**Air-driven slit valve for 300 mm wafer tools**

**Who and why**
- Builders of wafer cluster tools need a valve between the transfer chamber and each process chamber or load lock.
- Open, a robot blade carries a 300 mm wafer through. Shut, it parts the two chambers.

**What it must fit**
- The chamber faces are 60 mm apart. Nothing may stand outside that gap.
- Rear: SEMI E21.1 slit 300, port 336 × 50 mm. The valve carries the O-ring, and has a locating hole and slot, 10.2 mm, 400 mm apart.
- Front: the chamber's O-ring needs a bare land 5 mm wide round a 377 × 62 mm outline.
- Six M10 threads in each face: columns 450 mm apart, pitch 46 mm.
- Air: 0.45 to 0.6 MPa, one 4 mm tube for each direction.
- Signals: 24 V, 9-pin male D-sub; "open" and "shut and held".

**Targets**
- Clear way 336 mm wide and at least 34 mm high; rounded corners allowed.
- Overall height at most 500 mm, mass at most 17 kg.
- Shut, it holds 1.05 bar against vacuum, either way.
- If air fails, it stays where it is: sealed when shut, clear of the robot when open.
- Helium leak below 1e-9 mbar l/s.
- Body bakes at 120 °C; hoses and signal plug stay below 60 °C.
- Nothing slides on another part inside the vacuum. No grease, zinc or paint there.
- The gate's seal can be renewed with the valve body still bolted in the tool.

**Duty**
- Vacuum down to 1e-8 mbar, with stray process gas and plasma at the front port.
- Chambers are equalised to 3 kPa before opening.

**Making**
- 400 a year, by a vacuum-equipment machine shop with hand assembly in a cleanroom.
- No casting dies; a few simple tools for single parts may be bought.

The designer's answer:

Heights z are from the middle of the slot with the gate shut; x runs along the slot and y to the rear.

**1. What the gate has to bear**
- The seal will enclose about 368 × 43 mm. I size for 1.2 bar, to cover a venting overshoot: 15,800 mm² × 0.12 MPa = 1.9 kN, either way.
- At 3 kPa the same area gives 47 N, which the gate must carry while it moves.
- A vacuum bead needs about 1.8 N/mm. Round some 880 mm of seal line that is 1.6 kN, an estimate to be tested.

**2. One straight push, with a stepped gate**
- A flat gate could rise and then press sideways. From a guide 218 mm below the slot's middle, 1.6 kN sideways puts 440 MPa into a 20 mm stem. A 30 mm stem would bear it, but its bellows flange would then need a well of 57 mm, which leaves 1 mm of wall in a 59 mm housing.
- A flat gate sliding up a wall would rub its seal over the whole stroke.
- So the gate is stepped. One endless bead runs along its front shoulder, round both ends and over the blade's tip. The body's ledge and arch all face downward, so one upward push squeezes the whole bead.
- The arch has 65° flanks. There the bead touches 1.7 mm before the end and shears or slides 1.5 mm. The brief forbids that, so it stays open with the buyer; square corners would rub far more.

**3. Slot height and stroke**
- The slot is 336 × 38 mm, above the 34 asked. A 45° funnel leads into it from the standard 50 mm port.
- A stroke of 44 mm puts the free bead 3.3 mm below the slot's lower edge.

**4. Squeeze set by metal**
- The bead is FKM, 3 mm high and 2.4 wide, moulded on the gate. An O-ring would need a retaining groove that bends in two planes.
- At the bead, the gate's metal stops 2.3 mm from the seat, so the squeeze is 0.7 mm, or 23%. The crosshead meets the cylinder block there, and a shim under the stem sets it.

**5. Pads for the pressure load**
- Gate and pocket have 1 mm between them on each side. PEEK pads stand 0.6 mm proud, so the gate leans 0.4 mm before they bear.
- At 3 kPa the stem's bending and bush play lean the gate about 0.2 mm, so the pads run free.
- Held only near its ends, the gate would bow 0.67 mm under 1.9 kN. With the lean, that uses up the 1 mm. Hence a second pair of pads at x = ±60 on each side.
- The pressure's centre lies 5 mm above the upper pads. At worst these two take 1.21 × 1.9 kN, or 1.15 kN each: 46 MPa on a 25 mm² face.

**6. Two cylinders beside the bellows**
- One 55 mm bore is about all that fits in 59 mm, and pulls 1.0 kN at 0.45 MPa. Two, less their 12 mm rods, give 4,525 mm² × 0.45 = 2.04 kN.
- Cylinders under the bellows would add their 76 mm depth to a 450 mm valve and break the 500 mm limit.
- The rods pull a crosshead up, and this pushes the stem. The stem runs in two bushes spanning 79 mm, outside the vacuum.
- A welded bellows, 24/44 mm, works from 40 to 84 mm long, so no sliding seal parts air from vacuum.

**7. A hook holds it without air**
- Front pressure acts down on the gate's step: 4,245 mm² × 0.12 MPa = 0.5 kN. With the seal, the lock must bear 2.1 kN.
- A closing spring of 2.1 kN would leave opening air almost nothing: 2 × 2,376 mm² × 0.45 = 2.14 kN. It would also shut on the robot when air fails.
- Instead, a sprung hook swings under a needle roller on the crosshead and stops 0.5 mm past centre.
- Opening air reaches the hook's 30 mm piston and the main pistons together. At 0.2 MPa the roller then bears 1,600 N from the seal and 950 N from the main pistons, briefly 2.6 kN in all. Spring, offset and pivot friction need (65 × 41 + 2,550 × 0.5 + 255 × 4) / 48 = 103 N, or 0.15 MPa, before seal friction.
- A ramp on the hook resists the open gate's rise. At 35° from square to the roller's path it would hold only 59 N, less than the 92 N with which the atmosphere lifts the bellows. So it lies 13° from square, where the spring makes it hold 86 × 41 / (84 × 0.234 + 0.5) = 175 N. As the roller climbs, this grows to about 200 N, a tenth of what closing air gives at 0.45 MPa.
- The "shut" magnet sits on the hook, so its switch closes only when the gate is held.

**8. Heat**
- The drive touches the bonnet only through two 6 mm G10 plates and its screws and dowels. Elsewhere there is an air gap.
- Three dowels in slots let the hot bonnet grow while the stem stays nearly centred.

**9. A drive that drops out**
- Bonnet, drive and gate form one module. Eight M5 screws free it downward, and two more free the gate.
- Both bonnet dowels are at the rear, so the gate can't go in reversed.

**Making, at 400 a year**
- Body: milled from 6061-T6 plate, since castings can leak. In stainless, its 1.9 dm³ would weigh 15 kg alone. The arch is a trough that a 16 mm ball mill reaches from below.
- Bonnet, block, gate, liner, crosshead: milled 6061-T6. The block's air galleries are straight drillings, plugged where no fitting closes them.
- Insulators: milled G10.
- Stem, bellows flange and collar: turned 316L. Rods: 304. Pistons and caps: 6061. Lock piston: bronze. Pads: PEEK.
- Hook: laser-cut 420 steel, milled, hardened and ground. Its spring: coiled spring steel.
- Gate seal: compression moulded on the gate; the bead draws along the stroke.
- Bellows: stamped diaphragms, edge welded. Cover: sawn 6063 extrusion. Base plate: laser-cut 5052.
- Bought: O-rings, bushes, KR 19 cam follower, dowels, screws, throttle fittings, reed switches and D-sub.

**Assembly**
1. Weld collar, bellows and flange to the stem; leak test; screw the flange to the bonnet.
2. Fit bushes, seals, pistons, and caps with their insulators in the block. Slide it over the stem and tie it to the bonnet.
3. Fit lock piston, spring, hook, crosshead and roller.
4. Fit air fittings, cover, and the wired base plate.
5. Lay the bonnet's O-ring, then dowel and screw on the gate. Bolt the module into the body with the gate open.
6. Close it and measure. Take the cover and crosshead off again to fit the right shim, refit them and set the switches.
7. Press in the chamber O-ring and the liner.

**Check against the brief**
- Clear way: met, 336 × 38 mm with 7 mm corner radii. A blade that uses the standard's full 50 mm won't pass.
- Gap of 60 mm: met; the body is 60 thick, the drive 59.
- Chamber ports, bolts, tubes and plug: met. Rear 336 × 50 mm, locators 10.2 mm and 400 mm apart; front land 5 mm round 377 × 62 mm; six M10 a face, 450 mm apart at 46 mm pitch; two 4 mm tubes; male D-sub 9.
- Height and mass: met, 450 mm of 500 and about 15 kg of 17.
- 1.05 bar either way: to be tested. At 1.2 bar I get about 52 MPa in the gate, 100 MPa in the hook and 2,100 N × 5.5 mm / 50 mm³ = 230 MPa at the root of the roller's stud, or 280 MPa under the 2.6 kN of each opening, to be checked against the follower maker's limit. Tightness, and the creep of the PEEK pads at 46 MPa when hot, are open; if the pads sink, they need larger faces.
- Air supply: 2.04 kN against 1.6 kN at the lower limit; friction to be tested. Front pressure can later raise the load to 2.1 kN, and the lock bears what the air can't.
- Shut without air: to be tested. I expect 0.12 mm of sinking, which leaves 19% squeeze. A 120 °C body may take another 0.09 mm, leaving 16%.
- Open without air: to be tested, and the weakest point. The ramp holds an estimated 175 N, and the atmosphere lifts the bellows with 92 N, which leaves 83 N for the stretched bellows' own pull. It is no positive lock: a test without air must show that the ramp alone holds more than the 92 N and the bellows' pull together, and a second that closing air at 0.45 MPa still pushes the roller past.
- Leak rate and 1e-8 mbar: to be tested after a bake.
- Body at 120 °C: FKM bears about 200 °C, PEEK 250 °C and G10 130 °C; the hot seal and pads are open, as above.
- Process gas and plasma: the anodised liner shields the slot's mouth, but the FKM bead isn't shown to last. The buyer must name the gases; some would need FFKM.
- Hoses and plug below 60 °C: to be tested; I expect about 55 °C.
- No sliding in vacuum: missed on the arch's two flanks. Before release the buyer must say whether the rubber may rub 1.5 mm there at each closing; if not, this design can't be released, as a gate that presses sideways needs a stem too thick for the housing.
- No grease, zinc or paint in vacuum: met; aluminium, stainless steel, silver, FKM and PEEK only, with all grease on the air side.
- Seal renewed in place: met; the module brings the gate out below, and the body stays bolted.
- Signals: met; two 24 V reed switches, "open" worked by the crosshead, "shut and held" by the hook.
- Tools: met, no casting dies; only the gate seal, bellows and cover need tools of their own.

design.py (build123d, millimetres) builds the pieces and their assembly, and ends with product, the parts list, where each made piece names the folder of its shop programs. Its other words: bodies: what moves as one, the first standing still; joins: how the copies of a body hold; joints: a tree, each at 0 in the pose drawn; after: joints that move first; holds_by: the pair that keeps a setting, or hand, or load; flexible: thin and springy; stops: copies that meet at the end of a range; followers: pushed along until they touch; springs: their two ends; order: each copy with the way it comes from, and how far; show: about six seconds of the product at work; stands: false if it is held, hung or bolted down; mounted: what a wall, door or bench holds; along: threaded on before the wire is fixed; part_of: the larger machine; yearly: how many are made in a year; spec: the ratings, loads, sizes and flows of such a product; harnesses: wires and cables with their ends, holds and runs, cut to length. Part 1 of 2:

FILE: design.py
"""Pneumatic slit valve for 300 mm wafers: two pistons push a stepped gate straight up onto its seat."""
from math import cos, radians, sin, tan

from build123d import *


# All heights are counted from the middle of the slot, with the gate shut.
BODY_W, BODY_H, BODY_TOP, EDGE_R = 468, 148, 40.5, 2
BODY_T, DRIVE_T = 60, 59  # face to face, and the actuator's thickness
BODY_LOW = BODY_TOP - BODY_H
SLOT = (336, 38, 7)  # length, height, corner radius: the clear opening, lower than the standard's 50
MOUTH, LAND = (377, 62, 19), (387, 72, 24)  # recess of the port liner, and the sunk seal land round it
MOUTH_DEEP, LAND_DEEP = 7, 0.2
LINER_T, LINER_PLAY = 6, 0.5  # the liner shields the slot's mouth, and has room to grow when hot
LINER_Y = MOUTH_DEEP - BODY_T / 2
LINER_PINS, LINER_PIN, LINER_PIN_IN = [(-178, 0), (178, 0)], (3, 10), 4  # the second grips in a slot
LINER_RELIEF, LINER_VENT = (346, 2), (1.5, 0.6)  # the hollow back is pumped, and takes a pulling hook at each end
NOTCH_W, NOTCH_H = 251, 17
NOTCH_Z = BODY_LOW + NOTCH_H
MOUNT_X, MOUNT_Z, MOUNT_PITCH, MOUNT_SINK = 225, 16.5, 46, 11.5
MOUNTS = [(s * MOUNT_X, MOUNT_Z - k * MOUNT_PITCH) for s in (-1, 1) for k in range(3)]
MOUNT_DEEP = 20  # M10, in both faces
PORT, PORT_DEEP = (336, 50, 3), 10  # the rear face meets a chamber's slit 300 to SEMI E21.1
FUNNEL, FUNNEL_DEEP = (332, 48, 5.5), 5  # leads from there into the lower slot
LOCATORS, LOCATOR_D, LOCATOR_DEEP = [(-200, 0), (200, 0)], 10.2, 10  # SEMI E21.1: a hole and a slot
GROWTH = 2  # each locating slot is so much longer than wide
DOVETAIL = (351, 61, 13.5)  # centre line of the rear O-ring
DOVETAIL_W, DOVETAIL_DEEP, DOVETAIL_ANGLE, ENTRY_D, PORT_CORD = 6, 2.6, 60, 6.5, 3.53
RUN_X, RUN_R = 198, 5.25  # straight runs of the gate seal; gate, pocket and O-ring curve round their ends
POCKET_W, SEAT_W, SEAT_FILLET = 24, 16.5, 8  # the arch is a trough, cut along the seal line by a ball mill of 16
SEAT_Y = (POCKET_W - SEAT_W) / 2
LEDGE_Z, ARCH_Z, ARCH_X, ARCH_ANGLE, ARCH_R, FOOT_R = -22, 21, 174, 65, 12, 5  # seat under and over the slot
STROKE = 44

# Gate
GATE_T, BLADE_T, RIM_T, GATE_LOW = 22, 14.5, 9, -35
STEP_Y = GATE_T / 2 - BLADE_T
BEAD, BEAD_W, BEAD_R, BEAD_FLANK = 3, 2.4, 0.3, 20  # the seal is a ridge of 60 Shore A: height, width, crest, flank angle
SEAT_GAP = 2.3  # 1600 N squeeze the ridge by 23%; on the lock 19% are left
SHOULDER_Z = LEDGE_Z - SEAT_GAP
HUB_W, HUB_Y, HUB_LOW, HUB_R = 26, 1, -69, 5.5
GATE_SCREWS, GATE_SINK = [(0, -46), (0, -58.5)], (11.5, 6.4)  # M5 and its counterbore
GATE_DOWELS, GATE_DOWEL = [(6.5, -39.5), (-6.5, -65)], (4, 12)  # they centre and level the gate on the stem
GATE_WASHER = (5.3, 11, 1.2)  # DIN 6796, pressed flat, as no threadlocker may be in the vacuum
PAD_D, PAD_DEEP, PAD_PROUD, PAD_TIGHT, PAD_VENT = 7, 3.5, 0.6, 0.09, 2
PAD_RING, PAD_GROOVE = 7.25, (7.4, 1.2)  # a ring on each pad springs into a groove at its seat's floor
BLADE_PADS, BEAM_PADS = [(-172, -6), (172, -6)], [(-60, -29.5), (60, -29.5)]

# Bonnet: a plate sunk in the body, and the head that carries the drive
DRIVE_W, HEAD_H = 203, 37
SEAM_Z = NOTCH_Z - HEAD_H
SNIFF_X, SNIFF_Z, SNIFF_D = -71, NOTCH_Z - 4.5, 3  # helium test port
SNIFF_Y, SNIFF_RISER_D = -20, 2.5  # it rises just outside the bonnet's O-ring
BONNET, BONNET_Z, BONNET_PLAY = (436, 52, 20), -74, 0.5
BONNET_SCREWS = [(s * x, y) for s in (-1, 1) for x in (135, 192) for y in (-21, 21)]  # M5
BONNET_TAP = 11
DOWEL, DOWEL_IN, SLIP, PRESS = (5, 20), 9, 0.02, 0.02  # pressed in so far; a sliding fit's play, a press fit's interference
BONNET_DOWELS = [(-150, 21), (150, 21)]  # both at the rear, so that the gate can't go in reversed
CORD, GROOVE_W, GROOVE_DEEP, BONNET_RING_R = 2.5, 3.2, 1.9, 15  # vacuum O-rings
BEAM_ROOM_Z, HUB_ROOM, HUB_ROOM_Z = GATE_LOW - STROKE - 1, (42, POCKET_W, 6.5), HUB_LOW - STROKE - 1
STEM_HOLE, WELL, WELL_Z = 23.5, (49, 49, 5.5), -117  # the bellows flange lies in the well

# Thermal break: the drive touches the bonnet only through two laminate plates, which lie inside its skirt
INSULATOR, INSULATOR_X, INSULATOR_T, AIR_GAP = (62, 54, 10), 68, 6, 0.5
SKIRT = (DRIVE_W - 3, DRIVE_T - 3, 10)
BLOCK_TOP = SEAM_Z - AIR_GAP
JOINT_Z = BLOCK_TOP + INSULATOR_T
DRIVE_DOWELS, DRIVE_SLOTS = [(-93, 0), (93, 0), (-30, -21)], (0, 0, 90)  # three slots keep the stem centred as the bonnet grows

# Stem and bellows
STEM_D, JOURNAL_D, SHAFT_PLAY = 22, 20, 0.03
STEM_TOP, STEM_STEP = GATE_LOW - 0.5, HUB_LOW - 0.5
KEY_Y, KEY_L = 7, 13  # this flat, cut with the gate's, is pressed on the crosshead and squares the gate
SHIM_T = 0.5  # picked at assembly, it sets the seal's squeeze
BELLOWS_ID, BELLOWS_OD, BELLOWS_L = 24, 44, 40  # 72 folds: 130 MPa either way at the inner welds
FLANGE, FLANGE_T, NECK_D, NECK_H, LIP_T = (48, 48, 5), 6, 38, 2, 1
FLANGE_RING_ID, FLANGE_TAP = 30, 11
FLANGE_SCREWS = [(x, y) for x in (-19, 19) for y in (-19, 19)]  # M4
COLLAR_H = 6
COLLAR_Z = WELL_Z - FLANGE_T - NECK_H - LIP_T - BELLOWS_L

# Cylinder block
BLOCK_H, BORE, BORE_DEEP, BELLOWS_ROOM = 170, 55, 76, (47, 90)
BLOCK_LOW, FLOOR_Z, GUIDE_Z = BLOCK_TOP - BLOCK_H, BLOCK_TOP - BORE_DEEP, BLOCK_TOP - BELLOWS_ROOM[1]
CYLINDER_X = 57
CYLINDERS = [(-CYLINDER_X, 0), (CYLINDER_X, 0)]
CAP_SEAT, LEAD_IN = (56, 14), 60  # the air comes in here, where no seal rubs; a cone leads on into each bore
CAP_D, CAP_H, CAP_GROOVE, CAP_TAP, CAP_SINK = 55.9, 10, (52.8, 3.5, 2.65), 6.5, (6.5, 3.5)  # M3
ROD_D, ROD_HOLE, ROD_GLAND = 12, 12.5, (16.3, 24, 3.3)  # gland: diameter, start, width
STEM_BUSH_D, ROD_BUSH_D, BUSH_L, BUSH_SUNK = 23, 16, 20, 1
TIE_SCREWS = [(x, y) for x in (-92, 92) for y in (-11, 11)]  # M6
TIE_SINK, TIE_TAP = (11, 38), 15
GALLERY_D, GALLERY_Y, GALLERY_Z, PORT_TAP = 4.2, 20, GUIDE_Z - 7, 7  # opening air at the rear, closing air in front; M5
AIR_PORTS = [(GALLERY_Y, GALLERY_Z), (-GALLERY_Y, GALLERY_Z)]
FEEDS, FEED_D = [(x, -GALLERY_Y, FLOOR_Z) for x, _ in CYLINDERS], 3
RISERS, BELLOWS_VENT = [(-30, GALLERY_Y), (30, GALLERY_Y)], (-17, -8)
WINDOWS, WINDOW, WINDOW_Z = [(-39.5, 13), (39.5, 13)], (25, 3), BLOCK_TOP - CAP_H - 0.5  # from each riser into its cylinder

# Pistons and crosshead; all sliding air seals run in PFPE grease
PISTON_D, PISTON_H, PILOT_L = BORE - 0.4, 18, 3
PISTON_Z = BLOCK_TOP - CAP_H - 2 - PISTON_H
BAND_GROOVE, PISTON_GROOVE = (BORE - 3, 2.5, 5.6), (BORE - 5, 11, 4)  # root diameter, start, width
SPANNER_HOLES, SPANNER_HOLE = [(-15, 0), (15, 0)], (4, 5)
BUMPER_D, BUMPER_T = 26, PISTON_Z - STROKE - FLOOR_Z
TANG_D, TANG_W, TANG_L = 11, 10, 5  # each rod is keyed in a slot; its flats pass under the seal's lip
ROD_LOW = BLOCK_LOW - TANG_L
ROD_L, ROD_THREAD, ROD_RELIEF, END_TAP = PISTON_Z + PILOT_L - ROD_LOW, 15, (6.2, 2.5), 14
CROSS, CROSS_Y, CROSS_H = (136, 32, 4), -3, 48
CROSS_LOW, CROSS_FRONT, CROSS_REAR = BLOCK_LOW - CROSS_H, CROSS_Y - CROSS[1] / 2, CROSS_Y + CROSS[1] / 2
SOCKET, SOCKET_DEEP, TANG_SLOT = (23, 17.5, 3.5), 12.5, (16, TANG_W, 3.5)
SOCKET_Y, STEM_LOW, KEY_Z = KEY_Y - SOCKET[1] / 2, BLOCK_LOW - SOCKET_DEEP + SHIM_T, BLOCK_LOW - SOCKET_DEEP / 2
STEM_SINK, ROD_SINK = (14, 23), (11, 23)
MAGNET_D, MAGNET_T, MAGNET_SEAT = 5, 4, (5.1, 1.5)
OPEN_MAGNET = (40, 5, CROSS_LOW)

# Lock: a sprung hook swings under a needle roller on the crosshead, and stops just past centre.
# Opening air reaches its piston and the main pistons together; about 0.2 MPa roll it clear under the seal's full load.
HOOK_X, HOOK_Y, HOOK_Z, HOOK_T, SWING = -15, 18.5, BLOCK_LOW + 16, 8, 16
PIVOT, PIVOT_Y, HOOK_BUSH_D = (8, 20), 8.5, 10
ROLLER_D, ROLLER_W, ROLLER_RACE, ROLLER_STUD, ROLLER_SHANK = 19, 11, 12, (8, 20), 10  # cam follower KR 19
ROLLER_DROP, PAST_CENTRE, LOCK_PLAY = 40, 0.5, 0.06
ROLLER_AT = (HOOK_X - PAST_CENTRE, CROSS_REAR, HOOK_Z - ROLLER_DROP)
CATCH, HOOK_L, TAIL = -ROLLER_DROP - ROLLER_D / 2 - LOCK_PLAY, 108, (-54, -2, 5)  # counted from the pivot
NOSE = (48, 12, 8)  # a right-angled corner under the lock's piston
HOOK_OUTLINE = [(5, -HOOK_L, 1), (0.5, -77.2, 3), (9.8, -73.6, 1),  # this ramp is a detent for the open gate
                (3, CATCH, 1), (-11, CATCH, 3), (-11, -28, 6), (12, -10, 10), (54, -6, 3),
                (NOSE[0] + 10, NOSE[1] - 10, 2), NOSE, (NOSE[0] - 10, NOSE[1] - 10, 4), (6, 10, 10), (-6, 10, 10),
                (-29, TAIL[1], 4), TAIL, (TAIL[0], -13, 4), (-30, -18, 6), (-30, -57, 10), (-5, -84, 10), (-5, -HOOK_L, 1)]
HOOK_CLAMPS = [(-20, -18), (-12, -62)]  # M6 screws hold it here while its track is milled
HOOK_SLOT, HOOK_SLOT_X = (124, HOOK_T + 1, 3.5), -12
LOCK_AT, LOCK_BORE, LOCK_MOUTH = (31, 11), 30, (32, 29)
PLUNGER_D, PLUNGER_H, PLUNGER_BOSS, PLUNGER_GROOVE = 29.9, 38, (10, 1.5), (25.6, 31, 3.3)
SPRING_X, SPRING_OD, SPRING_WIRE, SPRING_L = HOOK_X - 41, 16, 1.8, 42  # 65 to 107 N
SPRING_Z, SPRING_HOLE = HOOK_Z + TAIL[1], SPRING_OD + 0.5
SHUT_MAGNET = (HOOK_X, HOOK_Y, HOOK_Z - HOOK_L)  # on the hook, which the roller holds 14 mm or more aside until the seal is squeezed

# Cover and position switches
COVER_H, COVER_WALL, COVER_BOSS, PLATE_T = 102, 3, 6, 3
COVER_LOW = BLOCK_LOW - COVER_H
COVER_SCREWS, COVER_TAP = [(x, y) for x in (-80, 80) for y in (-24, 24)], 17  # M5
SWITCH, SWITCH_SCREWS, SWITCH_TRIM = (23, 14, 6), [(6, -7), (6, 7)], 3  # M3 in slots: each switch is set from outside
SWITCHES = [(SHUT_MAGNET[0] + 2, 12), (OPEN_MAGNET[0], 12)]  # shut and locked, open
SWITCH_HOLES = [(x + u, y + v) for x, y in SWITCHES for u, v in SWITCH_SCREWS]
SIGHTS, SIGHT_D = [(x, COVER_LOW + 4) for x, _ in SWITCHES], 5  # for the switches' LEDs
TIES, TIE_D = [(15, -16), (-35, -16), (-72, -10)], 3.5  # they keep the leads under the crosshead's travel
TIE_HOLES = [(x, y + s * TIE_D) for x, y in TIES for s in (-1, 1)]
PLUG_X, PLUG_CUTOUT, PLUG_PITCH = -88, (11, 20, 2), 25  # D-sub 9 to IEC 60807-3
JACKS = [(PLUG_X, s * PLUG_PITCH / 2) for s in (-1, 1)]
SLOT_HEIGHT = 6 + PLATE_T - COVER_LOW

CLEAR = {3: 3.4, 4: 4.5, 5: 5.5, 6: 6.6, 8: 9}
HEADS = {3: (5.5, 2.5), 4: (7, 3), 5: (8.5, 4), 6: (10, 5), 8: (13, 6)}  # ISO 4762: head, key
UP, DOWN = (Align.CENTER, Align.CENTER, Align.MIN), (Align.CENTER, Align.CENTER, Align.MAX)


def grown(outline, by):
    return outline[0] + 2 * by, outline[1] + 2 * by, outline[2] + by


def on_x(x, points):
    return [(x, y, z) for y, z in points]


def on_y(y, points):
    return [(x, y, z) for x, z in points]


def on_z(z, points):
    return [(x, y, z) for x, y in points]


def holes(points, along, d, depth):
    with Locations(*[Plane(origin=p, z_dir=along) for p in points]):
        Cylinder(d / 2, depth, align=UP, mode=Mode.SUBTRACT)


def slots(plane, points, d, depth, travel=GROWTH, angle=0):
    for p in points:
        with BuildSketch(plane, mode=Mode.PRIVATE) as slot:
            with Locations(p):
                SlotCenterToCenter(travel, d, rotation=angle)
        extrude(slot.sketch, depth, mode=Mode.SUBTRACT)


def turned(profile):
    """A round piece from its (diameter, z) outline."""
    with BuildPart() as piece:
        with BuildSketch(Plane.XZ):
            Polygon(*[(d / 2, z) for d, z in profile], align=None)
        revolve(axis=Axis.Z)
    return piece.part


def ring(inner, outer, height, z=0):
    return turned([(inner, z), (outer, z), (outer, z + height), (inner, z + height)])


def groove(root, start, width):
    add(ring(root, 2 * BORE, width, start), mode=Mode.SUBTRACT)


def crest(x, z, r, swing):
    """Height of the top of an arc of the hook, with its centre at x, z, when the hook has swung so far."""
    return HOOK_Z + z * cos(radians(swing)) - x * sin(radians(swing)) + r


def arch_corners(gap):
    """Corners (x, z, radius) of the seat's arch from left to right, or of a line that lies gap under it."""
    top = ARCH_X - gap * tan(radians(ARCH_ANGLE / 2))
    foot = top + (ARCH_Z - LEDGE_Z) / tan(radians(ARCH_ANGLE))
    right = [(top, ARCH_Z - gap, ARCH_R - gap), (foot, LEDGE_Z - gap, FOOT_R + gap)]
    return [(-x, z, r) for x, z, r in reversed(right)] + right


def rounded_line(corners, close=False):
    with BuildLine(Plane.XZ) as line:
        FilletPolyline(*[c[:2] for c in corners], radius=[c[2] for c in (corners if close else corners[1:-1])], close=close)
    return line.wire()


RIGHT, LEFT, BACK, FORE, RISE, SINK = (1, 0, 0), (-1, 0, 0), (0, 1, 0), (0, -1, 0), (0, 0, 1), (0, 0, -1)
GATE_X = RUN_X + GATE_T / 2
GATE_END = [(GATE_X, SHOULDER_Z, 0), (GATE_X, GATE_LOW, 0), (HUB_W / 2, GATE_LOW, HUB_R), (HUB_W / 2, HUB_LOW, EDGE_R)]
GATE_OUTLINE = arch_corners(SEAT_GAP) + GATE_END + [(-x, z, r) for x, z, r in reversed(GATE_END)]
FRONT_PADS = on_y(STEP_Y, BLADE_PADS) + on_y(-GATE_T / 2, BEAM_PADS)
REAR_PADS = on_y(GATE_T / 2, BLADE_PADS + BEAM_PADS)
BLADE_TOP = arch_corners(SEAT_FILLET)[1:3]
BLADE_X = BLADE_TOP[1][0] + (BLADE_TOP[1][1] - SHOULDER_Z) / tan(radians(ARCH_ANGLE))
BLADE_OUTLINE = [(-BLADE_X, SHOULDER_Z, HUB_R), *BLADE_TOP, (BLADE_X, SHOULDER_Z, HUB_R), *GATE_OUTLINE[4:]]
GALLERY_LS = [DRIVE_W / 2 - x + GALLERY_D for x in (RISERS[0][0], -CYLINDER_X)]
NOSE_ARC = (NOSE[0], NOSE[1] - NOSE[2] / sin(radians(45)), NOSE[2])
PLUNGER_Z = crest(*NOSE_ARC, 0)
LOCK_TRAVEL, LOCK_TOP = PLUNGER_Z - crest(*NOSE_ARC, SWING), PLUNGER_Z + PLUNGER_H + PLUNGER_BOSS[1]
ROOF_Z = crest(TAIL[0] + TAIL[2], TAIL[1] - TAIL[2], TAIL[2], SWING)  # the slot's roof stops the hook's tail
RISER_LS = [BLOCK_TOP - z for z in (GALLERY_Z - GALLERY_D, LOCK_TOP)]
SNIFF_L = DRIVE_T / 2 + SNIFF_Y + SNIFF_D
LINER_HOLE_L, DOWEL_ROOM = LINER_PIN[1] - LINER_PIN_IN + 0.5, DOWEL[1] - DOWEL_IN + 1


def make_body():
    with BuildPart() as seat:
        line = [(-RUN_X, GATE_LOW, 0), (-RUN_X, LEDGE_Z, 0), *arch_corners(0), (RUN_X, LEDGE_Z, 0), (RUN_X, GATE_LOW, 0)]
        extrude(Pos(Y=SEAT_Y) * Face(rounded_line(line, close=True)), SEAT_W / 2, both=True)
        sides = seat.faces().filter_by(Axis.Y).edges()
        fillet(sides.filter_by_position(Axis.Z, LEDGE_Z - 1, ARCH_Z + 1), SEAT_FILLET)
    with BuildPart() as body:
        with BuildSketch(Plane.XZ):
            with Locations((0, BODY_TOP - BODY_H / 2)):
                RectangleRounded(BODY_W, BODY_H, EDGE_R)
            with Locations((0, BODY_LOW)):
                Rectangle(NOTCH_W, 2 * NOTCH_H, mode=Mode.SUBTRACT)
            RectangleRounded(*SLOT, mode=Mode.SUBTRACT)
        extrude(amount=BODY_T / 2, both=True)
        # Front and rear ports
        for outline, deep in ((LAND, LAND_DEEP), (MOUTH, MOUTH_DEEP)):
            with BuildSketch(Plane.XZ.offset(BODY_T / 2)):
                RectangleRounded(*outline)
            extrude(amount=-deep, mode=Mode.SUBTRACT)
        holes(on_y(LINER_Y, LINER_PINS), BACK, LINER_PIN[0], LINER_HOLE_L)
        with BuildSketch(Plane.XZ.offset(-BODY_T / 2)):
            RectangleRounded(*PORT)
        extrude(amount=PORT_DEEP, mode=Mode.SUBTRACT)
        with BuildSketch(Plane.XZ.offset(PORT_DEEP - BODY_T / 2)):
            RectangleRounded(*FUNNEL)
        extrude(amount=FUNNEL_DEEP, taper=45, mode=Mode.SUBTRACT)
        # Dovetail groove; the cutter's entry hole also vents it
        entry = (0, BODY_T / 2, -DOVETAIL[1] / 2)
        with BuildSketch(Plane.XZ.offset(-BODY_T / 2), mode=Mode.PRIVATE) as track:
            RectangleRounded(*DOVETAIL)
        with BuildSketch(Plane(origin=entry, x_dir=RISE, z_dir=LEFT)):
            Trapezoid(DOVETAIL_W, DOVETAIL_DEEP, DOVETAIL_ANGLE, align=(Align.CENTER, Align.MAX))
        sweep(path=track.sketch.wire(), mode=Mode.SUBTRACT)
        holes([entry], FORE, ENTRY_D, DOVETAIL_DEEP)
        holes(on_y(BODY_T / 2, LOCATORS[:1]), FORE, LOCATOR_D, LOCATOR_DEEP)
        slots(Plane.XZ.offset(-BODY_T / 2), LOCATORS[1:], LOCATOR_D, LOCATOR_DEEP)
        for side in (-1, 1):
            with Locations(*[Plane(origin=p, z_dir=(0, side, 0)) for p in on_y(side * BODY_T / 2, MOUNTS)]):
                CounterSinkHole(5, MOUNT_SINK / 2, MOUNT_DEEP, 90)
        # From below: bonnet recess, gate pocket and seat
        with BuildSketch(Plane.XY.offset(BODY_LOW)):
            RectangleRounded(*grown(BONNET, BONNET_PLAY))
        extrude(amount=BONNET_Z - BODY_LOW, mode=Mode.SUBTRACT)
        with BuildSketch(Plane.XY.offset(BONNET_Z)):
            SlotCenterToCenter(2 * RUN_X, POCKET_W)
        extrude(amount=LEDGE_Z - BONNET_Z, mode=Mode.SUBTRACT)
        add(seat.part, mode=Mode.SUBTRACT)
        holes(on_z(BONNET_Z, BONNET_SCREWS), RISE, 5, BONNET_TAP)
        holes(on_z(BONNET_Z, BONNET_DOWELS), RISE, DOWEL[0] - PRESS, DOWEL_IN + 1)
    return body.part


def make_port_liner():
    with BuildPart() as liner:
        with BuildSketch(Plane.XZ):
            RectangleRounded(*grown(MOUTH, -LINER_PLAY))
            RectangleRounded(*SLOT, mode=Mode.SUBTRACT)
        extrude(amount=LINER_T)
        Box(LINER_RELIEF[0], 2 * LINER_RELIEF[1], BODY_H, mode=Mode.SUBTRACT)
        Box(BODY_W, 2 * LINER_VENT[1], LINER_VENT[0], mode=Mode.SUBTRACT)  # vents the pins' holes
        holes(on_y(0, LINER_PINS[:1]), FORE, LINER_PIN[0], LINER_PIN_IN)
        slots(Plane.XZ, LINER_PINS[1:], LINER_PIN[0], LINER_PIN_IN)
    return liner.part


def gate_form():
    with BuildPart() as gate:
        extrude(Face(rounded_line(BLADE_OUTLINE, close=True)), GATE_T / 2, both=True)
        extrude(Pos(Y=SEAT_Y) * Face(rounded_line(GATE_OUTLINE, close=True)), RIM_T / 2, both=True)
        with BuildSketch():
            SlotCenterToCenter(2 * RUN_X, GATE_T)
        extrude(amount=BODY_H, both=True, mode=Mode.INTERSECT)
        for y, z, side in ((STEP_Y, SHOULDER_Z, UP), (HUB_Y, GATE_LOW, DOWN)):
            with Locations((0, y - GATE_T / 2, z)):
                Box(BODY_W, GATE_T, BODY_H, align=side, mode=Mode.SUBTRACT)
    return gate.part


def make_gate():
    with BuildPart() as gate:
        add(gate_form())
        holes(on_y(GATE_T / 2, GATE_SCREWS), FORE, CLEAR[5], BLADE_T)
        holes(on_y(GATE_T / 2, GATE_SCREWS), FORE, *GATE_SINK)
        holes(on_y(HUB_Y, GATE_DOWELS), BACK, GATE_DOWEL[0] + SLIP, BLADE_T)
        for pads, way in ((FRONT_PADS, BACK), (REAR_PADS, FORE)):
            holes(pads, way, PAD_D, PAD_DEEP)
            holes([Vector(p) + Vector(way) * (PAD_DEEP - PAD_GROOVE[1]) for p in pads], way, *PAD_GROOVE)
    return gate.part


def make_gate_seal():
    arch = Pos(0, SEAT_Y) * rounded_line([(-RUN_X, SHOULDER_Z, 0), *arch_corners(SEAT_GAP), (RUN_X, SHOULDER_Z, 0)])
    with BuildLine(Plane(origin=(0, SEAT_Y - RUN_R, SHOULDER_Z))) as shoulder:
        CenterArc((-RUN_X, 0), RUN_R, 90, 180)
        Line((-RUN_X, -RUN_R), (RUN_X, -RUN_R))
        CenterArc((RUN_X, 0), RUN_R, -90, 180)
    apex = BEAD - BEAD_R + BEAD_R / sin(radians(BEAD_FLANK))
    foot = apex * tan(radians(BEAD_FLANK))
    with BuildPart() as seal:
        for path in (arch, shoulder.wire()):
            with BuildSketch(Plane(origin=(-RUN_X, SEAT_Y, SHOULDER_Z), x_dir=BACK, z_dir=RIGHT)) as ridge:
                Polygon((-foot, 0), (foot, 0), (0, apex), align=None)
                fillet(ridge.vertices().sort_by(Axis.Y)[-1], BEAD_R)
                Rectangle(BEAD_W, 2 * apex, mode=Mode.INTERSECT)
            sweep(path=path)
    return seal.part


PAD_PROFILE = [(PAD_D - 0.2, -PAD_DEEP), (PAD_RING, 0.5 - PAD_DEEP), (PAD_RING, 0.9 - PAD_DEEP), (PAD_D + PAD_TIGHT, 1.1 - PAD_DEEP),
               (PAD_D + PAD_TIGHT, PAD_PROUD - 0.4), (PAD_D - 1, PAD_PROUD)]


def make_gate_pad():
    return turned([(PAD_VENT, -PAD_DEEP), *PAD_PROFILE, (PAD_VENT, PAD_PROUD)])


def make_bonnet():
    with BuildPart() as bonnet:
        with BuildSketch(Plane.XY.offset(NOTCH_Z)):
            RectangleRounded(*BONNET)
        extrude(amount=BONNET_Z - NOTCH_Z)
        with BuildSketch(Plane.XY.offset(SEAM_Z)):
            RectangleRounded(DRIVE_W, DRIVE_T, EDGE_R)
        extrude(amount=HEAD_H)
        # The head clears the notch, so that only the plate seats
        with BuildSketch(Plane.XY.offset(NOTCH_Z)):
            Rectangle(BODY_W, BODY_T)
            RectangleRounded(*BONNET, mode=Mode.SUBTRACT)
        extrude(amount=-BONNET_PLAY, mode=Mode.SUBTRACT)
        # Vacuum side: O-ring groove, and room for the open gate's beam and hub
        with BuildSketch(Plane.XY.offset(BONNET_Z)):
            SlotCenterToCenter(2 * RUN_X, 2 * BONNET_RING_R + GROOVE_W)
            SlotCenterToCenter(2 * RUN_X, 2 * BONNET_RING_R - GROOVE_W, mode=Mode.SUBTRACT)
        extrude(amount=-GROOVE_DEEP, mode=Mode.SUBTRACT)
        slots(Plane.XY.offset(BEAM_ROOM_Z), [(0, 0)], POCKET_W, HEAD_H, 2 * RUN_X)
        with BuildSketch(Plane.XY.offset(BONNET_Z)):
            RectangleRounded(*HUB_ROOM)
        extrude(amount=HUB_ROOM_Z - BONNET_Z, mode=Mode.SUBTRACT)
        holes(on_z(BONNET_Z, BONNET_SCREWS), SINK, CLEAR[5], HEAD_H)
        holes(on_z(BONNET_Z, BONNET_DOWELS[:1]), SINK, DOWEL[0] + SLIP, HEAD_H)
        slots(Plane.XY.offset(BONNET_Z), BONNET_DOWELS[1:], DOWEL[0] + SLIP, -DOWEL_ROOM)
        # Drive side
        for outline, z in ((SKIRT, JOINT_Z), (WELL, WELL_Z)):
            with BuildSketch(Plane.XY.offset(SEAM_Z)):
                RectangleRounded(*outline)
            extrude(amount=z - SEAM_Z, mode=Mode.SUBTRACT)
        holes([(0, 0, SEAM_Z)], RISE, STEM_HOLE, HEAD_H)
        holes(on_z(WELL_Z, FLANGE_SCREWS), RISE, 4, FLANGE_TAP)
        holes(on_z(JOINT_Z, TIE_SCREWS), RISE, 6, TIE_TAP)
        for dowel, angle in zip(DRIVE_DOWELS, DRIVE_SLOTS):
            slots(Plane.XY.offset(BLOCK_TOP), [dowel], DOWEL[0] + SLIP, DOWEL_ROOM, angle=angle)
        # Helium test port
        holes([(SNIFF_X, -DRIVE_T / 2, SNIFF_Z)], BACK, SNIFF_D, SNIFF_L)
        holes([(SNIFF_X, SNIFF_Y, SNIFF_Z)], RISE, SNIFF_RISER_D, HEAD_H)
    return bonnet.part


def make_insulator():
    with BuildPart() as insulator:
        with BuildSketch():
            with Locations((INSULATOR_X, 0)):
                RectangleRounded(*INSULATOR)
        extrude(amount=INSULATOR_T)
        holes(on_z(0, [*TIE_SCREWS[2:], DRIVE_DOWELS[1]]), RISE, CLEAR[6], INSULATOR_T)
        with Locations((CYLINDER_X, 0, INSULATOR_T)):
            CounterBoreHole(CLEAR[3] / 2, CAP_SINK[0] / 2, CAP_SINK[1])
    return insulator.part


def make_stem():
    d = JOURNAL_D - SHAFT_PLAY
    with BuildPart() as stem:
        add(turned([(0, STEM_LOW), (d - 1, STEM_LOW), (d, STEM_LOW + 1), (d, COLLAR_Z), (STEM_D, COLLAR_Z), (STEM_D, STEM_TOP), (0, STEM_TOP)]))
        for y, z, side in ((HUB_Y, STEM_STEP, UP), (KEY_Y, STEM_LOW + KEY_L, DOWN)):
            with Locations((0, y + STEM_D / 2, z)):
                Box(2 * STEM_D, STEM_D, BODY_H, align=side, mode=Mode.SUBTRACT)
        holes(on_y(HUB_Y, GATE_SCREWS), FORE, 5, STEM_D)
        holes(on_y(HUB_Y, GATE_DOWELS), FORE, GATE_DOWEL[0] - PRESS, STEM_D)
        holes([(0, 0, STEM_LOW)], RISE, 8, END_TAP)
    return stem.part


def make_bellows_flange():
    height = FLANGE_T + NECK_H + LIP_T
    with BuildPart() as flange:
        with BuildSketch():
            RectangleRounded(*FLANGE)
        extrude(amount=-FLANGE_T)
        Cylinder(BELLOWS_OD / 2, height, align=DOWN)
        groove(NECK_D, -FLANGE_T - NECK_H, NECK_H)
        holes([(0, 0, 0)], SINK, BELLOWS_ID, height)
        add(ring(FLANGE_RING_ID, FLANGE_RING_ID + 2 * GROOVE_W, GROOVE_DEEP, -GROOVE_DEEP), mode=Mode.SUBTRACT)
        holes(on_z(0, FLANGE_SCREWS), SINK, CLEAR[4], FLANGE_T)
    return flange.part


def make_bellows_collar():
    return turned([(JOURNAL_D, -COLLAR_H), (NECK_D, -COLLAR_H), (NECK_D, -LIP_T), (BELLOWS_OD, -LIP_T), (BELLOWS_OD, 0), (JOURNAL_D, 0)])


def make_bellows():
    return ring(BELLOWS_ID, BELLOWS_OD, BELLOWS_L)


def make_cylinder_block():
    side = DRIVE_W / 2
    with BuildPart() as block:
        with BuildSketch(Plane.XY.offset(BLOCK_LOW)):
            RectangleRounded(DRIVE_W, DRIVE_T, EDGE_R)
        extrude(amount=BLOCK_H)
        # Cylinders; the rods' bushes and seals go in from below
        with Locations(*on_z(BLOCK_TOP - CAP_SEAT[1], CYLINDERS)):
            CounterSinkHole(BORE / 2, CAP_SEAT[0] / 2, BORE_DEEP - CAP_SEAT[1], LEAD_IN)
        holes(on_z(FLOOR_Z, CYLINDERS), SINK, ROD_HOLE, BLOCK_H)
        holes(on_z(BLOCK_LOW, CYLINDERS), RISE, ROD_BUSH_D, BUSH_L + BUSH_SUNK)
        holes(on_z(BLOCK_LOW + ROD_GLAND[1], CYLINDERS), RISE, ROD_GLAND[0], ROD_GLAND[2])
        # Bellows room, its vent and the stem's guide
        holes([(0, 0, BLOCK_TOP)], SINK, *BELLOWS_ROOM)
        holes([(0, 0, GUIDE_Z)], SINK, STEM_BUSH_D, BLOCK_H)
        holes([(*BELLOWS_VENT, GUIDE_Z)], SINK, GALLERY_D, BLOCK_H)
        # Screws and dowels
        holes(on_z(BLOCK_LOW, TIE_SCREWS), RISE, CLEAR[6], BLOCK_H)
        holes(on_z(BLOCK_LOW, TIE_SCREWS), RISE, *TIE_SINK)
        holes(on_z(BLOCK_LOW, COVER_SCREWS), RISE, 5, COVER_TAP)
        holes(on_z(BLOCK_TOP, DRIVE_DOWELS), SINK, DOWEL[0] - PRESS, DOWEL_IN + 1)
        # Lock: the hook's slot and pivot, its spring and its cylinder
        with BuildSketch(Plane.XY.offset(BLOCK_LOW)):
            with Locations((HOOK_SLOT_X, HOOK_Y)):
                RectangleRounded(*HOOK_SLOT)
        extrude(amount=ROOF_Z - BLOCK_LOW, mode=Mode.SUBTRACT)
        holes([(HOOK_X, PIVOT_Y - 1, HOOK_Z)], BACK, PIVOT[0] - PRESS, DRIVE_T)
        holes([(SPRING_X, HOOK_Y, SPRING_Z + SPRING_L)], SINK, SPRING_HOLE, BLOCK_H)
        with Locations(Plane(origin=(*LOCK_AT, BLOCK_LOW + LOCK_MOUTH[1]), z_dir=SINK)):
            CounterSinkHole(LOCK_BORE / 2, LOCK_MOUTH[0] / 2, LOCK_TOP - BLOCK_LOW - LOCK_MOUTH[1], LEAD_IN)
        # Air: two galleries; closing air rises under the pistons, opening air over them and into the lock's cylinder
        for port, length in zip(on_x(side, AIR_PORTS), GALLERY_LS):
            holes([port], LEFT, GALLERY_D, length)
            holes([port], LEFT, 5, PORT_TAP)
        holes(FEEDS, SINK, FEED_D, FLOOR_Z - GALLERY_Z)
        for riser, length in zip(on_z(BLOCK_TOP, RISERS), RISER_LS):
            holes([riser], SINK, GALLERY_D, length)
            holes([riser], SINK, 5, PORT_TAP)
        holes(on_z(WINDOW_Z, WINDOWS), SINK, *WINDOW)
    return block.part


def make_cylinder_cap():
    with BuildPart() as cap:
        Cylinder(CAP_D / 2, CAP_H, align=UP)
        chamfer(cap.edges().filter_by(GeomType.CIRCLE), 0.5)
        groove(*CAP_GROOVE)
        holes([(0, 0, CAP_H)], SINK, 3, CAP_TAP)
    return cap.part


def make_piston():
    with BuildPart() as piston:
        Cylinder(PISTON_D / 2, PISTON_H, align=UP)
        chamfer(piston.edges().filter_by(GeomType.CIRCLE), 0.5)
        groove(*BAND_GROOVE)
        groove(*PISTON_GROOVE)
        holes([(0, 0, 0)], RISE, ROD_D, PILOT_L)
        holes([(0, 0, 0)], RISE, 8, PISTON_H)  # M8, locked and sealed with threadlocker
        holes(on_z(PISTON_H, SPANNER_HOLES), SINK, *SPANNER_HOLE)
    return piston.part


def rod_profile(d):
    tip = ROD_L + ROD_THREAD
    return [(TANG_D - 1.2, 0), (TANG_D, 1), (TANG_D, TANG_L + 0.5), (d, TANG_L + 2), (d, ROD_L), (8, ROD_L), (8, tip - 1), (6, tip)]


def make_piston_rod():
    with BuildPart() as rod:
        add(turned([(0, 0), *rod_profile(ROD_D - SHAFT_PLAY), (0, ROD_L + ROD_THREAD)]))
        groove(ROD_RELIEF[0], ROD_L, ROD_RELIEF[1])
        with Locations(*[(0, s * (TANG_W - SLIP / 2)) for s in (-1, 1)]):
            Box(ROD_D, TANG_W, TANG_L + 0.5, align=UP, mode=Mode.SUBTRACT)
        holes([(0, 0, 0)], RISE, 6, END_TAP)
    return rod.part


def make_crosshead():
    with BuildPart() as crosshead:
        with BuildSketch(Plane.XY.offset(CROSS_LOW)):
            with Locations((0, CROSS_Y)):
                RectangleRounded(*CROSS)
        extrude(amount=CROSS_H)
        for outline, deep, places in ((SOCKET, SOCKET_DEEP, [(0, SOCKET_Y)]), (TANG_SLOT, TANG_L, CYLINDERS)):
            with BuildSketch(Plane.XY.offset(BLOCK_LOW)):
                with Locations(*places):
                    RectangleRounded(*outline)
            extrude(amount=-deep, mode=Mode.SUBTRACT)
        for d, sink, places in ((8, STEM_SINK, [(0, 0)]), (6, ROD_SINK, CYLINDERS)):
            holes(on_z(CROSS_LOW, places), RISE, CLEAR[d], CROSS_H)
            holes(on_z(CROSS_LOW, places), RISE, *sink)
        holes([(0, 0, KEY_Z)], FORE, 6, CROSS[1])
        holes([ROLLER_AT], FORE, ROLLER_STUD[0], ROLLER_STUD[1] + 2)
        holes([OPEN_MAGNET], RISE, *MAGNET_SEAT)
    return crosshead.part


def make_lock_hook():
    with BuildPart() as hook:
        extrude(Face(rounded_line(HOOK_OUTLINE, close=True)), HOOK_T / 2, both=True)
        holes([(0, -HOOK_T / 2, 0)], BACK, HOOK_BUSH_D, HOOK_T)
        holes(on_y(-HOOK_T / 2, HOOK_CLAMPS), BACK, CLEAR[6], HOOK_T)
        holes([(0, 0, -HOOK_L)], RISE, *MAGNET_SEAT)
    return hook.part


PLUNGER_PROFILE = [(PLUNGER_D - 1, 0), (PLUNGER_D, 0.5), (PLUNGER_D, PLUNGER_H - 0.5), (PLUNGER_D - 1, PLUNGER_H),
                   (PLUNGER_BOSS[0], PLUNGER_H), (PLUNGER_BOSS[0], PLUNGER_H + PLUNGER_BOSS[1])]


def make_lock_piston():
    with BuildPart() as piston:
        add(turned([(0, 0), *PLUNGER_PROFILE, (0, PLUNGER_PROFILE[-1][1])]))
        groove(*PLUNGER_GROOVE)
    return piston.part


def make_lock_spring():
    return ring(SPRING_OD - 2 * SPRING_WIRE, SPRING_OD, SPRING_L)


def make_cover():
    with BuildSketch() as hollow:
        Rectangle(DRIVE_W - 2 * COVER_WALL, DRIVE_T - 2 * COVER_WALL)
        with Locations(*COVER_SCREWS):
            Circle(COVER_BOSS, mode=Mode.SUBTRACT)
        fillet(hollow.vertices(), 1)
    with BuildPart() as cover:
        with BuildSketch(Plane.XY.offset(COVER_LOW)):
            RectangleRounded(DRIVE_W, DRIVE_T, EDGE_R)
            add(hollow.sketch, mode=Mode.SUBTRACT)
        extrude(amount=COVER_H)
        holes(on_z(COVER_LOW, COVER_SCREWS), RISE, CLEAR[5], COVER_H)
        holes(on_y(DRIVE_T / 2, SIGHTS), FORE, SIGHT_D, COVER_WALL)
    return cover.part


def make_base_plate():
    with BuildPart() as plate:
        with BuildSketch():
            RectangleRounded(DRIVE_W, DRIVE_T, EDGE_R)
            with Locations((PLUG_X, 0)):
                RectangleRounded(*PLUG_CUTOUT, mode=Mode.SUBTRACT)
        extrude(amount=PLATE_T)
        holes(on_z(0, COVER_SCREWS), RISE, CLEAR[5], PLATE_T)
        slots(Plane.XY, SWITCH_HOLES, CLEAR[3], PLATE_T, 2 * SWITCH_TRIM)
        holes(on_z(0, TIE_HOLES), RISE, TIE_D, PLATE_T)
        holes(on_z(0, JACKS), RISE, 3, PLATE_T)
    return plate.part


# Bought parts
def hex_socket(z, key, depth):
    with BuildSketch(Plane.XY.offset(z), mode=Mode.PRIVATE) as socket:
        RegularPolygon(key / 2, 6, major_radius=False)
    extrude(socket.sketch, -depth, mode=Mode.SUBTRACT)


def make_screw(d, length):
    head, key = HEADS[d]
    with BuildPart() as screw:
        Cylinder(head / 2, d, align=UP)
        Cylinder(d / 2, length, align=DOWN)
        hex_socket(d, key, 0.55 * d)
    return screw.part


def make_set_screw(d, length):
    with BuildPart() as screw:
        Cylinder(d / 2, length, align=DOWN)
        hex_socket(0, d / 2, d / 2)
    return screw.part


def make_nut():
    with BuildPart() as nut:
        with BuildSketch():
            RegularPolygon(2.75, 6, major_radius=False)
            Circle(1.5, mode=Mode.SUBTRACT)
        extrude(amount=2.4)
    return nut.part


def make_dowel(d, length):
    return turned([(0, 0), (d - 1, 0), (d, 0.5), (d, length - 0.5), (d - 1, length), (0, length)])


def make_hook_pivot():
    with BuildPart() as pivot:
        add(make_dowel(*PIVOT))
        holes([(0, 0, PIVOT[1])], SINK, 5, 8)  # M5, to pull it by
    return pivot.part


def make_roller_stud():
    (d, length), top = ROLLER_STUD, ROLLER_W + 1.2
    with BuildPart() as stud:
        add(turned([(0, -length), (d, -length), (d, 0), (15, 0), (15, top), (0, top)]))
        groove(ROLLER_RACE - 0.04, 0.5, ROLLER_W + 0.2)
        hex_socket(top, 4, 4)
    return stud.part


def make_gallery_plug():
    with BuildPart() as plug:
        Cylinder(4, 2.5, align=UP)
        Cylinder(2.5, 5.5, align=DOWN)
        hex_socket(2.5, 2.5, 2.5)
    return plug.part


def make_o_ring(bore, cord):
    with BuildPart() as o_ring:
        Torus((bore + cord) / 2, cord / 2)
    return o_ring.part


def make_laid_o_ring(outline, cord):
    path = outline.wire()
    with BuildPart() as o_ring:
        with BuildSketch(Plane(origin=path @ 0, z_dir=path % 0)):
            Circle(cord / 2)
        sweep(path=path)
    return o_ring.part


def make_split_ring(inner, outer, height, gap):
    with BuildPart() as split_ring:
        add(ring(inner, outer, height))
        with Locations((0, outer / 2)):
            Box(gap, outer, height, align=UP, mode=Mode.SUBTRACT)
    return split_ring.part


def make_throttle():
    """Banjo fitting with a meter-out needle; the tube goes in from +x."""
    with BuildPart() as throttle:
        add(turned([(0, -5.5), (5, -5.5), (5, 4), (9.6, 4), (9.6, 16), (3, 16), (3, 21), (7, 21), (7, 25), (0, 25)]))
        with BuildSketch():
            RegularPolygon(4, 6, major_radius=False)
        extrude(amount=4)
        with Locations(Plane(origin=(0, 0, 10), z_dir=RIGHT)):
            Cylinder(4.5, 18, align=UP)
        holes([(0, 0, 12)], SINK, 2.5, 18)
        holes([(0, 0, 10)], RIGHT, 2.4, 18)
        holes([(18, 0, 10)], LEFT, 4.1, 12)
    return throttle.part


def make_reed_switch():
    """The reed lies along y, with its LED at the rear end; its side keeps the nuts on the flange from turning."""
    length, width, thick = SWITCH
    with BuildPart() as switch:
        Box(thick, length, thick, align=UP)
        with Locations(((width - thick) / 2, 0)):
            Box(width, length, thick / 2, align=UP)
        with Locations((0, length / 2, thick - 2)):
            Box(3, 2, 2)
        holes(on_z(0, SWITCH_SCREWS), RISE, CLEAR[3], thick)
    return switch.part


def plug_pin(n):
    return (-1.42, (n - 3) * 2.77) if n < 6 else (1.42, (n - 7.5) * 2.77)


def make_connector():
    with BuildPart() as connector:
        Box(12.5, 30.8, 1, align=DOWN)
        with BuildSketch():
            RectangleRounded(*grown(PLUG_CUTOUT, -0.3))
        extrude(amount=4)
        with BuildSketch(Plane.XY.offset(-1)) as shell:
            Trapezoid(18.6, 9.2, 80, rotation=-90)
            fillet(shell.vertices(), 2.5)
            offset(amount=-0.4, mode=Mode.SUBTRACT)
        extrude(amount=-5)
        with Locations(*[(*plug_pin(n), -5.5) for n in range(1, 10)]):
            Cylinder(0.5, 12.5, align=UP)
        holes([(0, y, 0) for _, y in JACKS], SINK, 3.1, 1)
    return connector.part


def make_jack_screw():
    with BuildPart() as jack:
        with BuildSketch():
            RegularPolygon(2.4, 6, major_radius=False)
        extrude(amount=5)
        Cylinder(1.5, 4, align=DOWN)
        holes([(0, 0, 5)], SINK, 2.8, 4)
    return jack.part


if __name__ == "__main__":
    O = Pos(0, 0, SLOT_HEIGHT)
    FLIP, TO_RIGHT, TO_FRONT, TO_REAR = Rot(X=180), Rot(Y=90), Rot(X=90), Rot(X=-90)
    SIDE, BASE_Z = DRIVE_W / 2, COVER_LOW - PLATE_T

    def at(points, piece, turn=Location()):
        return [O * Pos(*p) * turn * piece for p in points]

    def middle(cut):
        return cut[1] + cut[2] / 2

    pad, washer, dowel = make_gate_pad(), ring(5.1, 8, 1), make_dowel(*DOWEL)
    pivot, roller, plunger = O * Pos(HOOK_X, HOOK_Y, HOOK_Z), O * Pos(*ROLLER_AT) * TO_REAR, O * Pos(*LOCK_AT, PLUNGER_Z)
    assembly = Compound(children=[
        O * make_body(),  # Body-1
        O * Pos(0, BODY_T / 2 - DOVETAIL_DEEP + PORT_CORD / 2) * TO_FRONT * make_laid_o_ring(RectangleRounded(*DOVETAIL), PORT_CORD),  # Chamber seal-1
        O * Pos(Y=LINER_Y) * make_port_liner(),  # Port liner-1
        *at(on_y(LINER_Y - LINER_PIN_IN, LINER_PINS), make_split_ring(1.8, *LINER_PIN, 0.5), TO_REAR),  # Liner pin
        O * make_bonnet(),  # Bonnet-1
        O * Pos(Z=BONNET_Z - GROOVE_DEEP / 2) * make_laid_o_ring(SlotCenterToCenter(2 * RUN_X, 2 * BONNET_RING_R), CORD),  # Bonnet seal-1
        *at(on_z(NOTCH_Z, BONNET_SCREWS), make_screw(5, 25), FLIP),  # Bonnet screw
        *at(on_z(BONNET_Z + DOWEL_IN, BONNET_DOWELS), dowel, FLIP),  # Dowel
        O * make_gate(),  # Gate-1
        O * make_gate_seal(),  # Gate seal-1
        *at(FRONT_PADS, pad, TO_FRONT),  # Gate pad
        *at(REAR_PADS, pad, TO_REAR),  # Gate pad
        *at(on_y(GATE_T / 2 - GATE_SINK[1], GATE_SCREWS), ring(*GATE_WASHER), TO_REAR),  # Gate washer
        *at(on_y(HUB_Y - GATE_DOWEL[1] / 2, GATE_DOWELS), make_dowel(*GATE_DOWEL), TO_REAR),  # Gate dowel
        *at(on_y(GATE_T / 2 - GATE_SINK[1] + GATE_WASHER[2], GATE_SCREWS), make_screw(5, 14), TO_REAR),  # Gate screw
        O * make_stem(),  # Stem-1
        O * Pos(Z=COLLAR_Z) * make_bellows_collar(),  # Bellows collar-1
        O * Pos(Z=COLLAR_Z) * make_bellows(),  # Bellows-1
        O * Pos(Z=WELL_Z) * make_bellows_flange(),  # Bellows flange-1
        O * Pos(Z=WELL_Z - GROOVE_DEEP / 2) * make_o_ring(FLANGE_RING_ID, CORD),  # Flange seal-1
        *at(on_z(WELL_Z - FLANGE_T, FLANGE_SCREWS), make_screw(4, 14), FLIP),  # Flange screw
        O * make_cylinder_block(),  # Cylinder block-1
        *at(on_z(BLOCK_LOW + TIE_SINK[1], TIE_SCREWS), make_screw(6, 150), FLIP),  # Tie screw
        *at(on_z(BLOCK_TOP - DOWEL_IN, DRIVE_DOWELS), dowel),  # Dowel
        *[O * Pos(Z=BLOCK_TOP) * Rot(Z=turn) * make_insulator() for turn in (180, 0)],  # Insulator
        *at(on_z(BLOCK_TOP - CAP_H, CYLINDERS), make_cylinder_cap()),  # Cylinder cap
        *at(on_z(BLOCK_TOP - CAP_H + middle(CAP_GROOVE), CYLINDERS), make_o_ring(CAP_GROOVE[0], 2)),  # Head seal
        *at(on_z(JOINT_Z - CAP_SINK[1], CYLINDERS), make_screw(3, 8)),  # Cap screw
        *at(on_z(BLOCK_TOP, RISERS), washer),  # Sealing washer
        *at(on_z(BLOCK_TOP + 1, RISERS), make_gallery_plug()),  # Gallery plug
        *at([(0, 0, BLOCK_LOW + BUSH_SUNK), (0, 0, GUIDE_Z - BUSH_L)], make_split_ring(JOURNAL_D, STEM_BUSH_D + PRESS, BUSH_L, 0.25), Rot(Z=90)),  # Stem bush
        *at(on_z(BLOCK_LOW + BUSH_SUNK, CYLINDERS), ring(ROD_D, ROD_BUSH_D + PRESS, BUSH_L)),  # Rod bush
        *at(on_z(BLOCK_LOW + middle(ROD_GLAND), CYLINDERS), make_o_ring(11.5, 2.5)),  # Rod seal
        *at(on_z(PISTON_Z, CYLINDERS), make_piston()),  # Piston
        *at(on_z(PISTON_Z + middle(PISTON_GROOVE), CYLINDERS), make_o_ring(49.5, 3)),  # Piston seal
        *at(on_z(PISTON_Z + BAND_GROOVE[1], CYLINDERS), make_split_ring(BAND_GROOVE[0], BORE - 0.06, BAND_GROOVE[2] - 0.1, 2)),  # Wear band
        *at(on_z(PISTON_Z - BUMPER_T, CYLINDERS), ring(ROD_D - 0.3, BUMPER_D, BUMPER_T)),  # Bumper
        *at(on_z(ROD_LOW, CYLINDERS), make_piston_rod()),  # Piston rod
        O * Pos(Z=STEM_LOW - SHIM_T) * ring(8.05, 13.9, SHIM_T),  # Stem shim-1
        O * make_crosshead(),  # Crosshead-1
        O * Pos(Z=CROSS_LOW + STEM_SINK[1]) * FLIP * make_screw(8, 25),  # Stem screw-1
        O * Pos(0, (SHAFT_PLAY - JOURNAL_D) / 2 - 8, KEY_Z) * TO_FRONT * make_set_screw(6, 8),  # Key screw-1
        *at(on_z(CROSS_LOW + ROD_SINK[1], CYLINDERS), make_screw(6, 30), FLIP),  # Rod screw
        *at([OPEN_MAGNET, SHUT_MAGNET], Cylinder(MAGNET_D / 2, MAGNET_T, align=UP), Pos(Z=MAGNET_SEAT[1] - MAGNET_T)),  # Magnet
        roller * make_roller_stud(),  # Roller stud-1
        roller * ring(ROLLER_RACE, ROLLER_D, ROLLER_W, 0.6),  # Lock roller-1
        pivot * make_lock_hook(),  # Lock hook-1
        pivot * Pos(Y=-HOOK_T / 2) * TO_REAR * make_split_ring(PIVOT[0] + SHAFT_PLAY, HOOK_BUSH_D + PRESS, HOOK_T, 0.25),  # Hook bush-1
        O * Pos(HOOK_X, PIVOT_Y, HOOK_Z) * TO_REAR * make_hook_pivot(),  # Hook pivot-1
        plunger * make_lock_piston(),  # Lock piston-1
        plunger * Pos(Z=middle(PLUNGER_GROOVE)) * make_o_ring(PLUNGER_GROOVE[0], 2.5),  # Lock seal-1
        O * Pos(SPRING_X, HOOK_Y, SPRING_Z) * make_lock_spring(),  # Lock spring-1
        *at(on_x(SIDE, AIR_PORTS), washer, TO_RIGHT),  # Sealing washer
        *at(on_x(SIDE + 1, AIR_PORTS), make_throttle(), TO_RIGHT),  # Throttle
        O * make_cover(),  # Cover-1
        O * Pos(Z=BASE_Z) * make_base_plate(),  # Base plate-1
        *at(on_z(BASE_Z, COVER_SCREWS), make_screw(5, 120), FLIP),  # Cover screw
        *at(on_z(COVER_LOW, SWITCHES), make_reed_switch()),  # Reed switch
        *at(on_z(BASE_Z, SWITCH_HOLES), make_screw(3, 10), FLIP),  # Switch screw
        *at(on_z(COVER_LOW + SWITCH[2] / 2, SWITCH_HOLES), make_nut(), Rot(Z=90)),  # Switch nut
        O * Pos(PLUG_X, 0, BASE_Z) * make_connector(),  # Connector-1
        *at(on_z(BASE_Z - 1, JACKS), make_jack_screw(), FLIP),  # Jack screw
    ])


def place(x, y, z):
    return [x, y, z + SLOT_HEIGHT]


def copies(name, last, first=1):
    return [f"{name}-{n}" for n in range(first, last + 1)]


def put(names, way, travel):
    return {"put": [names] if isinstance(names, str) else names, "from": way, "travel": travel}


def made(name, material, finish, **more):
    return {name: {"folder": name.lower().replace(" ", "_"), "material": material, "finish": finish, **more}}


def fkm(size):
    return {"bought": size, "material": "rubber FKM", "finish": "black rubber"}


def a4(size):
    return {"bought": size, "material": "stainless steel 316", "finish": "stainless"}


def thread(male, d, pitch, start, end):
    return [{"male": male, "d": d, "pitch": pitch, "from": start, "to": end}]


ALU, STAINLESS, ANODISED = "aluminium 6061-T6", "stainless steel 316L", "anodised aluminium"
PINS_Z = COVER_LOW - PLATE_T + 7
FOLLOWER = {"bought": "needle bearing cam follower KR 19, sealed, stud M8", "material": "bearing steel 100Cr6", "finish": "ground steel"}
WRAPPED = {"material": "mild steel strip with sintered bronze and PTFE lining", "finish": "tin-plated steel"}
product = {
    "name": "Pneumatic slit valve for 300 mm wafers",
    "yearly": 400,
    "part_of": "300 mm wafer cluster tool", "stands": False, "mounted": ["Body-1"],
    "pieces": {
        **made("Body", ALU, "aluminium"),
        **made("Port liner", ALU, "dark grey anodised"),
        **made("Bonnet", ALU, "aluminium"),
        **made("Gate", ALU, "dark grey anodised"),
        **made("Gate seal", "rubber FKM", "black rubber"),  # a compound of 60 Shore A
        **made("Gate pad", "PEEK", "#b9a888 plastic"),
        **made("Stem", STAINLESS, "stainless"),
        **made("Bellows collar", STAINLESS, "stainless"),
        **made("Bellows", STAINLESS, "stainless"),
        **made("Bellows flange", STAINLESS, "stainless"),
        **made("Cylinder block", ALU, ANODISED),
        **made("Insulator", "G10 laminate", "#b5c08a plastic"),
        **made("Cylinder cap", ALU, "aluminium"),
        **made("Piston", ALU, "aluminium", threads=thread(False, 8, 1.25, [0, 0, PILOT_L], [0, 0, PISTON_H])),
        **made("Piston rod", "stainless steel 304", "stainless", threads=thread(True, 8, 1.25, [0, 0, ROD_L + ROD_RELIEF[1]], [0, 0, ROD_L + ROD_THREAD])),
        **made("Crosshead", ALU, "aluminium"),
        **made("Lock hook", "stainless steel 420", "stainless"),
        **made("Lock piston", "bronze CuSn12", "bronze"),
        **made("Lock spring", "spring steel", "steel"),
        **made("Cover", "aluminium 6063-T6", ANODISED),
        **made("Base plate", "aluminium 5052-H32", ANODISED),
        "Chamber seal": {**fkm("O-ring AS568-273, 247.24 x 3.53"), "grams": 14},
        "Bonnet seal": {**fkm("O-ring 278 x 2.5"), "grams": 8},
        "Flange seal": fkm("ORING 30x2.5"), "Head seal": fkm("ORING 52x2"),
        "Rod seal": fkm("ORING 11.5x2.5"), "Piston seal": fkm("ORING 49.5x3"), "Lock seal": fkm("ORING 25x2.5"),
        "Wear band": {"bought": "split piston guide ring 55 x 52 x 5.5", "material": "PTFE", "finish": "#6b4a2f plastic", "grams": 3, "flexible": True},
        "Bumper": {"bought": "buffer washer 11.7 x 26 x 2, for a rod of 12", "material": "rubber PU", "finish": "#c9a23a plastic", "grams": 1},
        "Stem bush": {"bought": "wrapped composite bush 20 x 23 x 20", **WRAPPED, "grams": 15},
        "Hook bush": {"bought": "wrapped composite bush 8 x 10 x 8", **WRAPPED, "grams": 1.7},
        "Rod bush": {"bought": "sintered bronze bush 12 x 16 x 20", "material": "sintered bronze SINT-A50, oil-soaked", "finish": "bronze", "grams": 12},
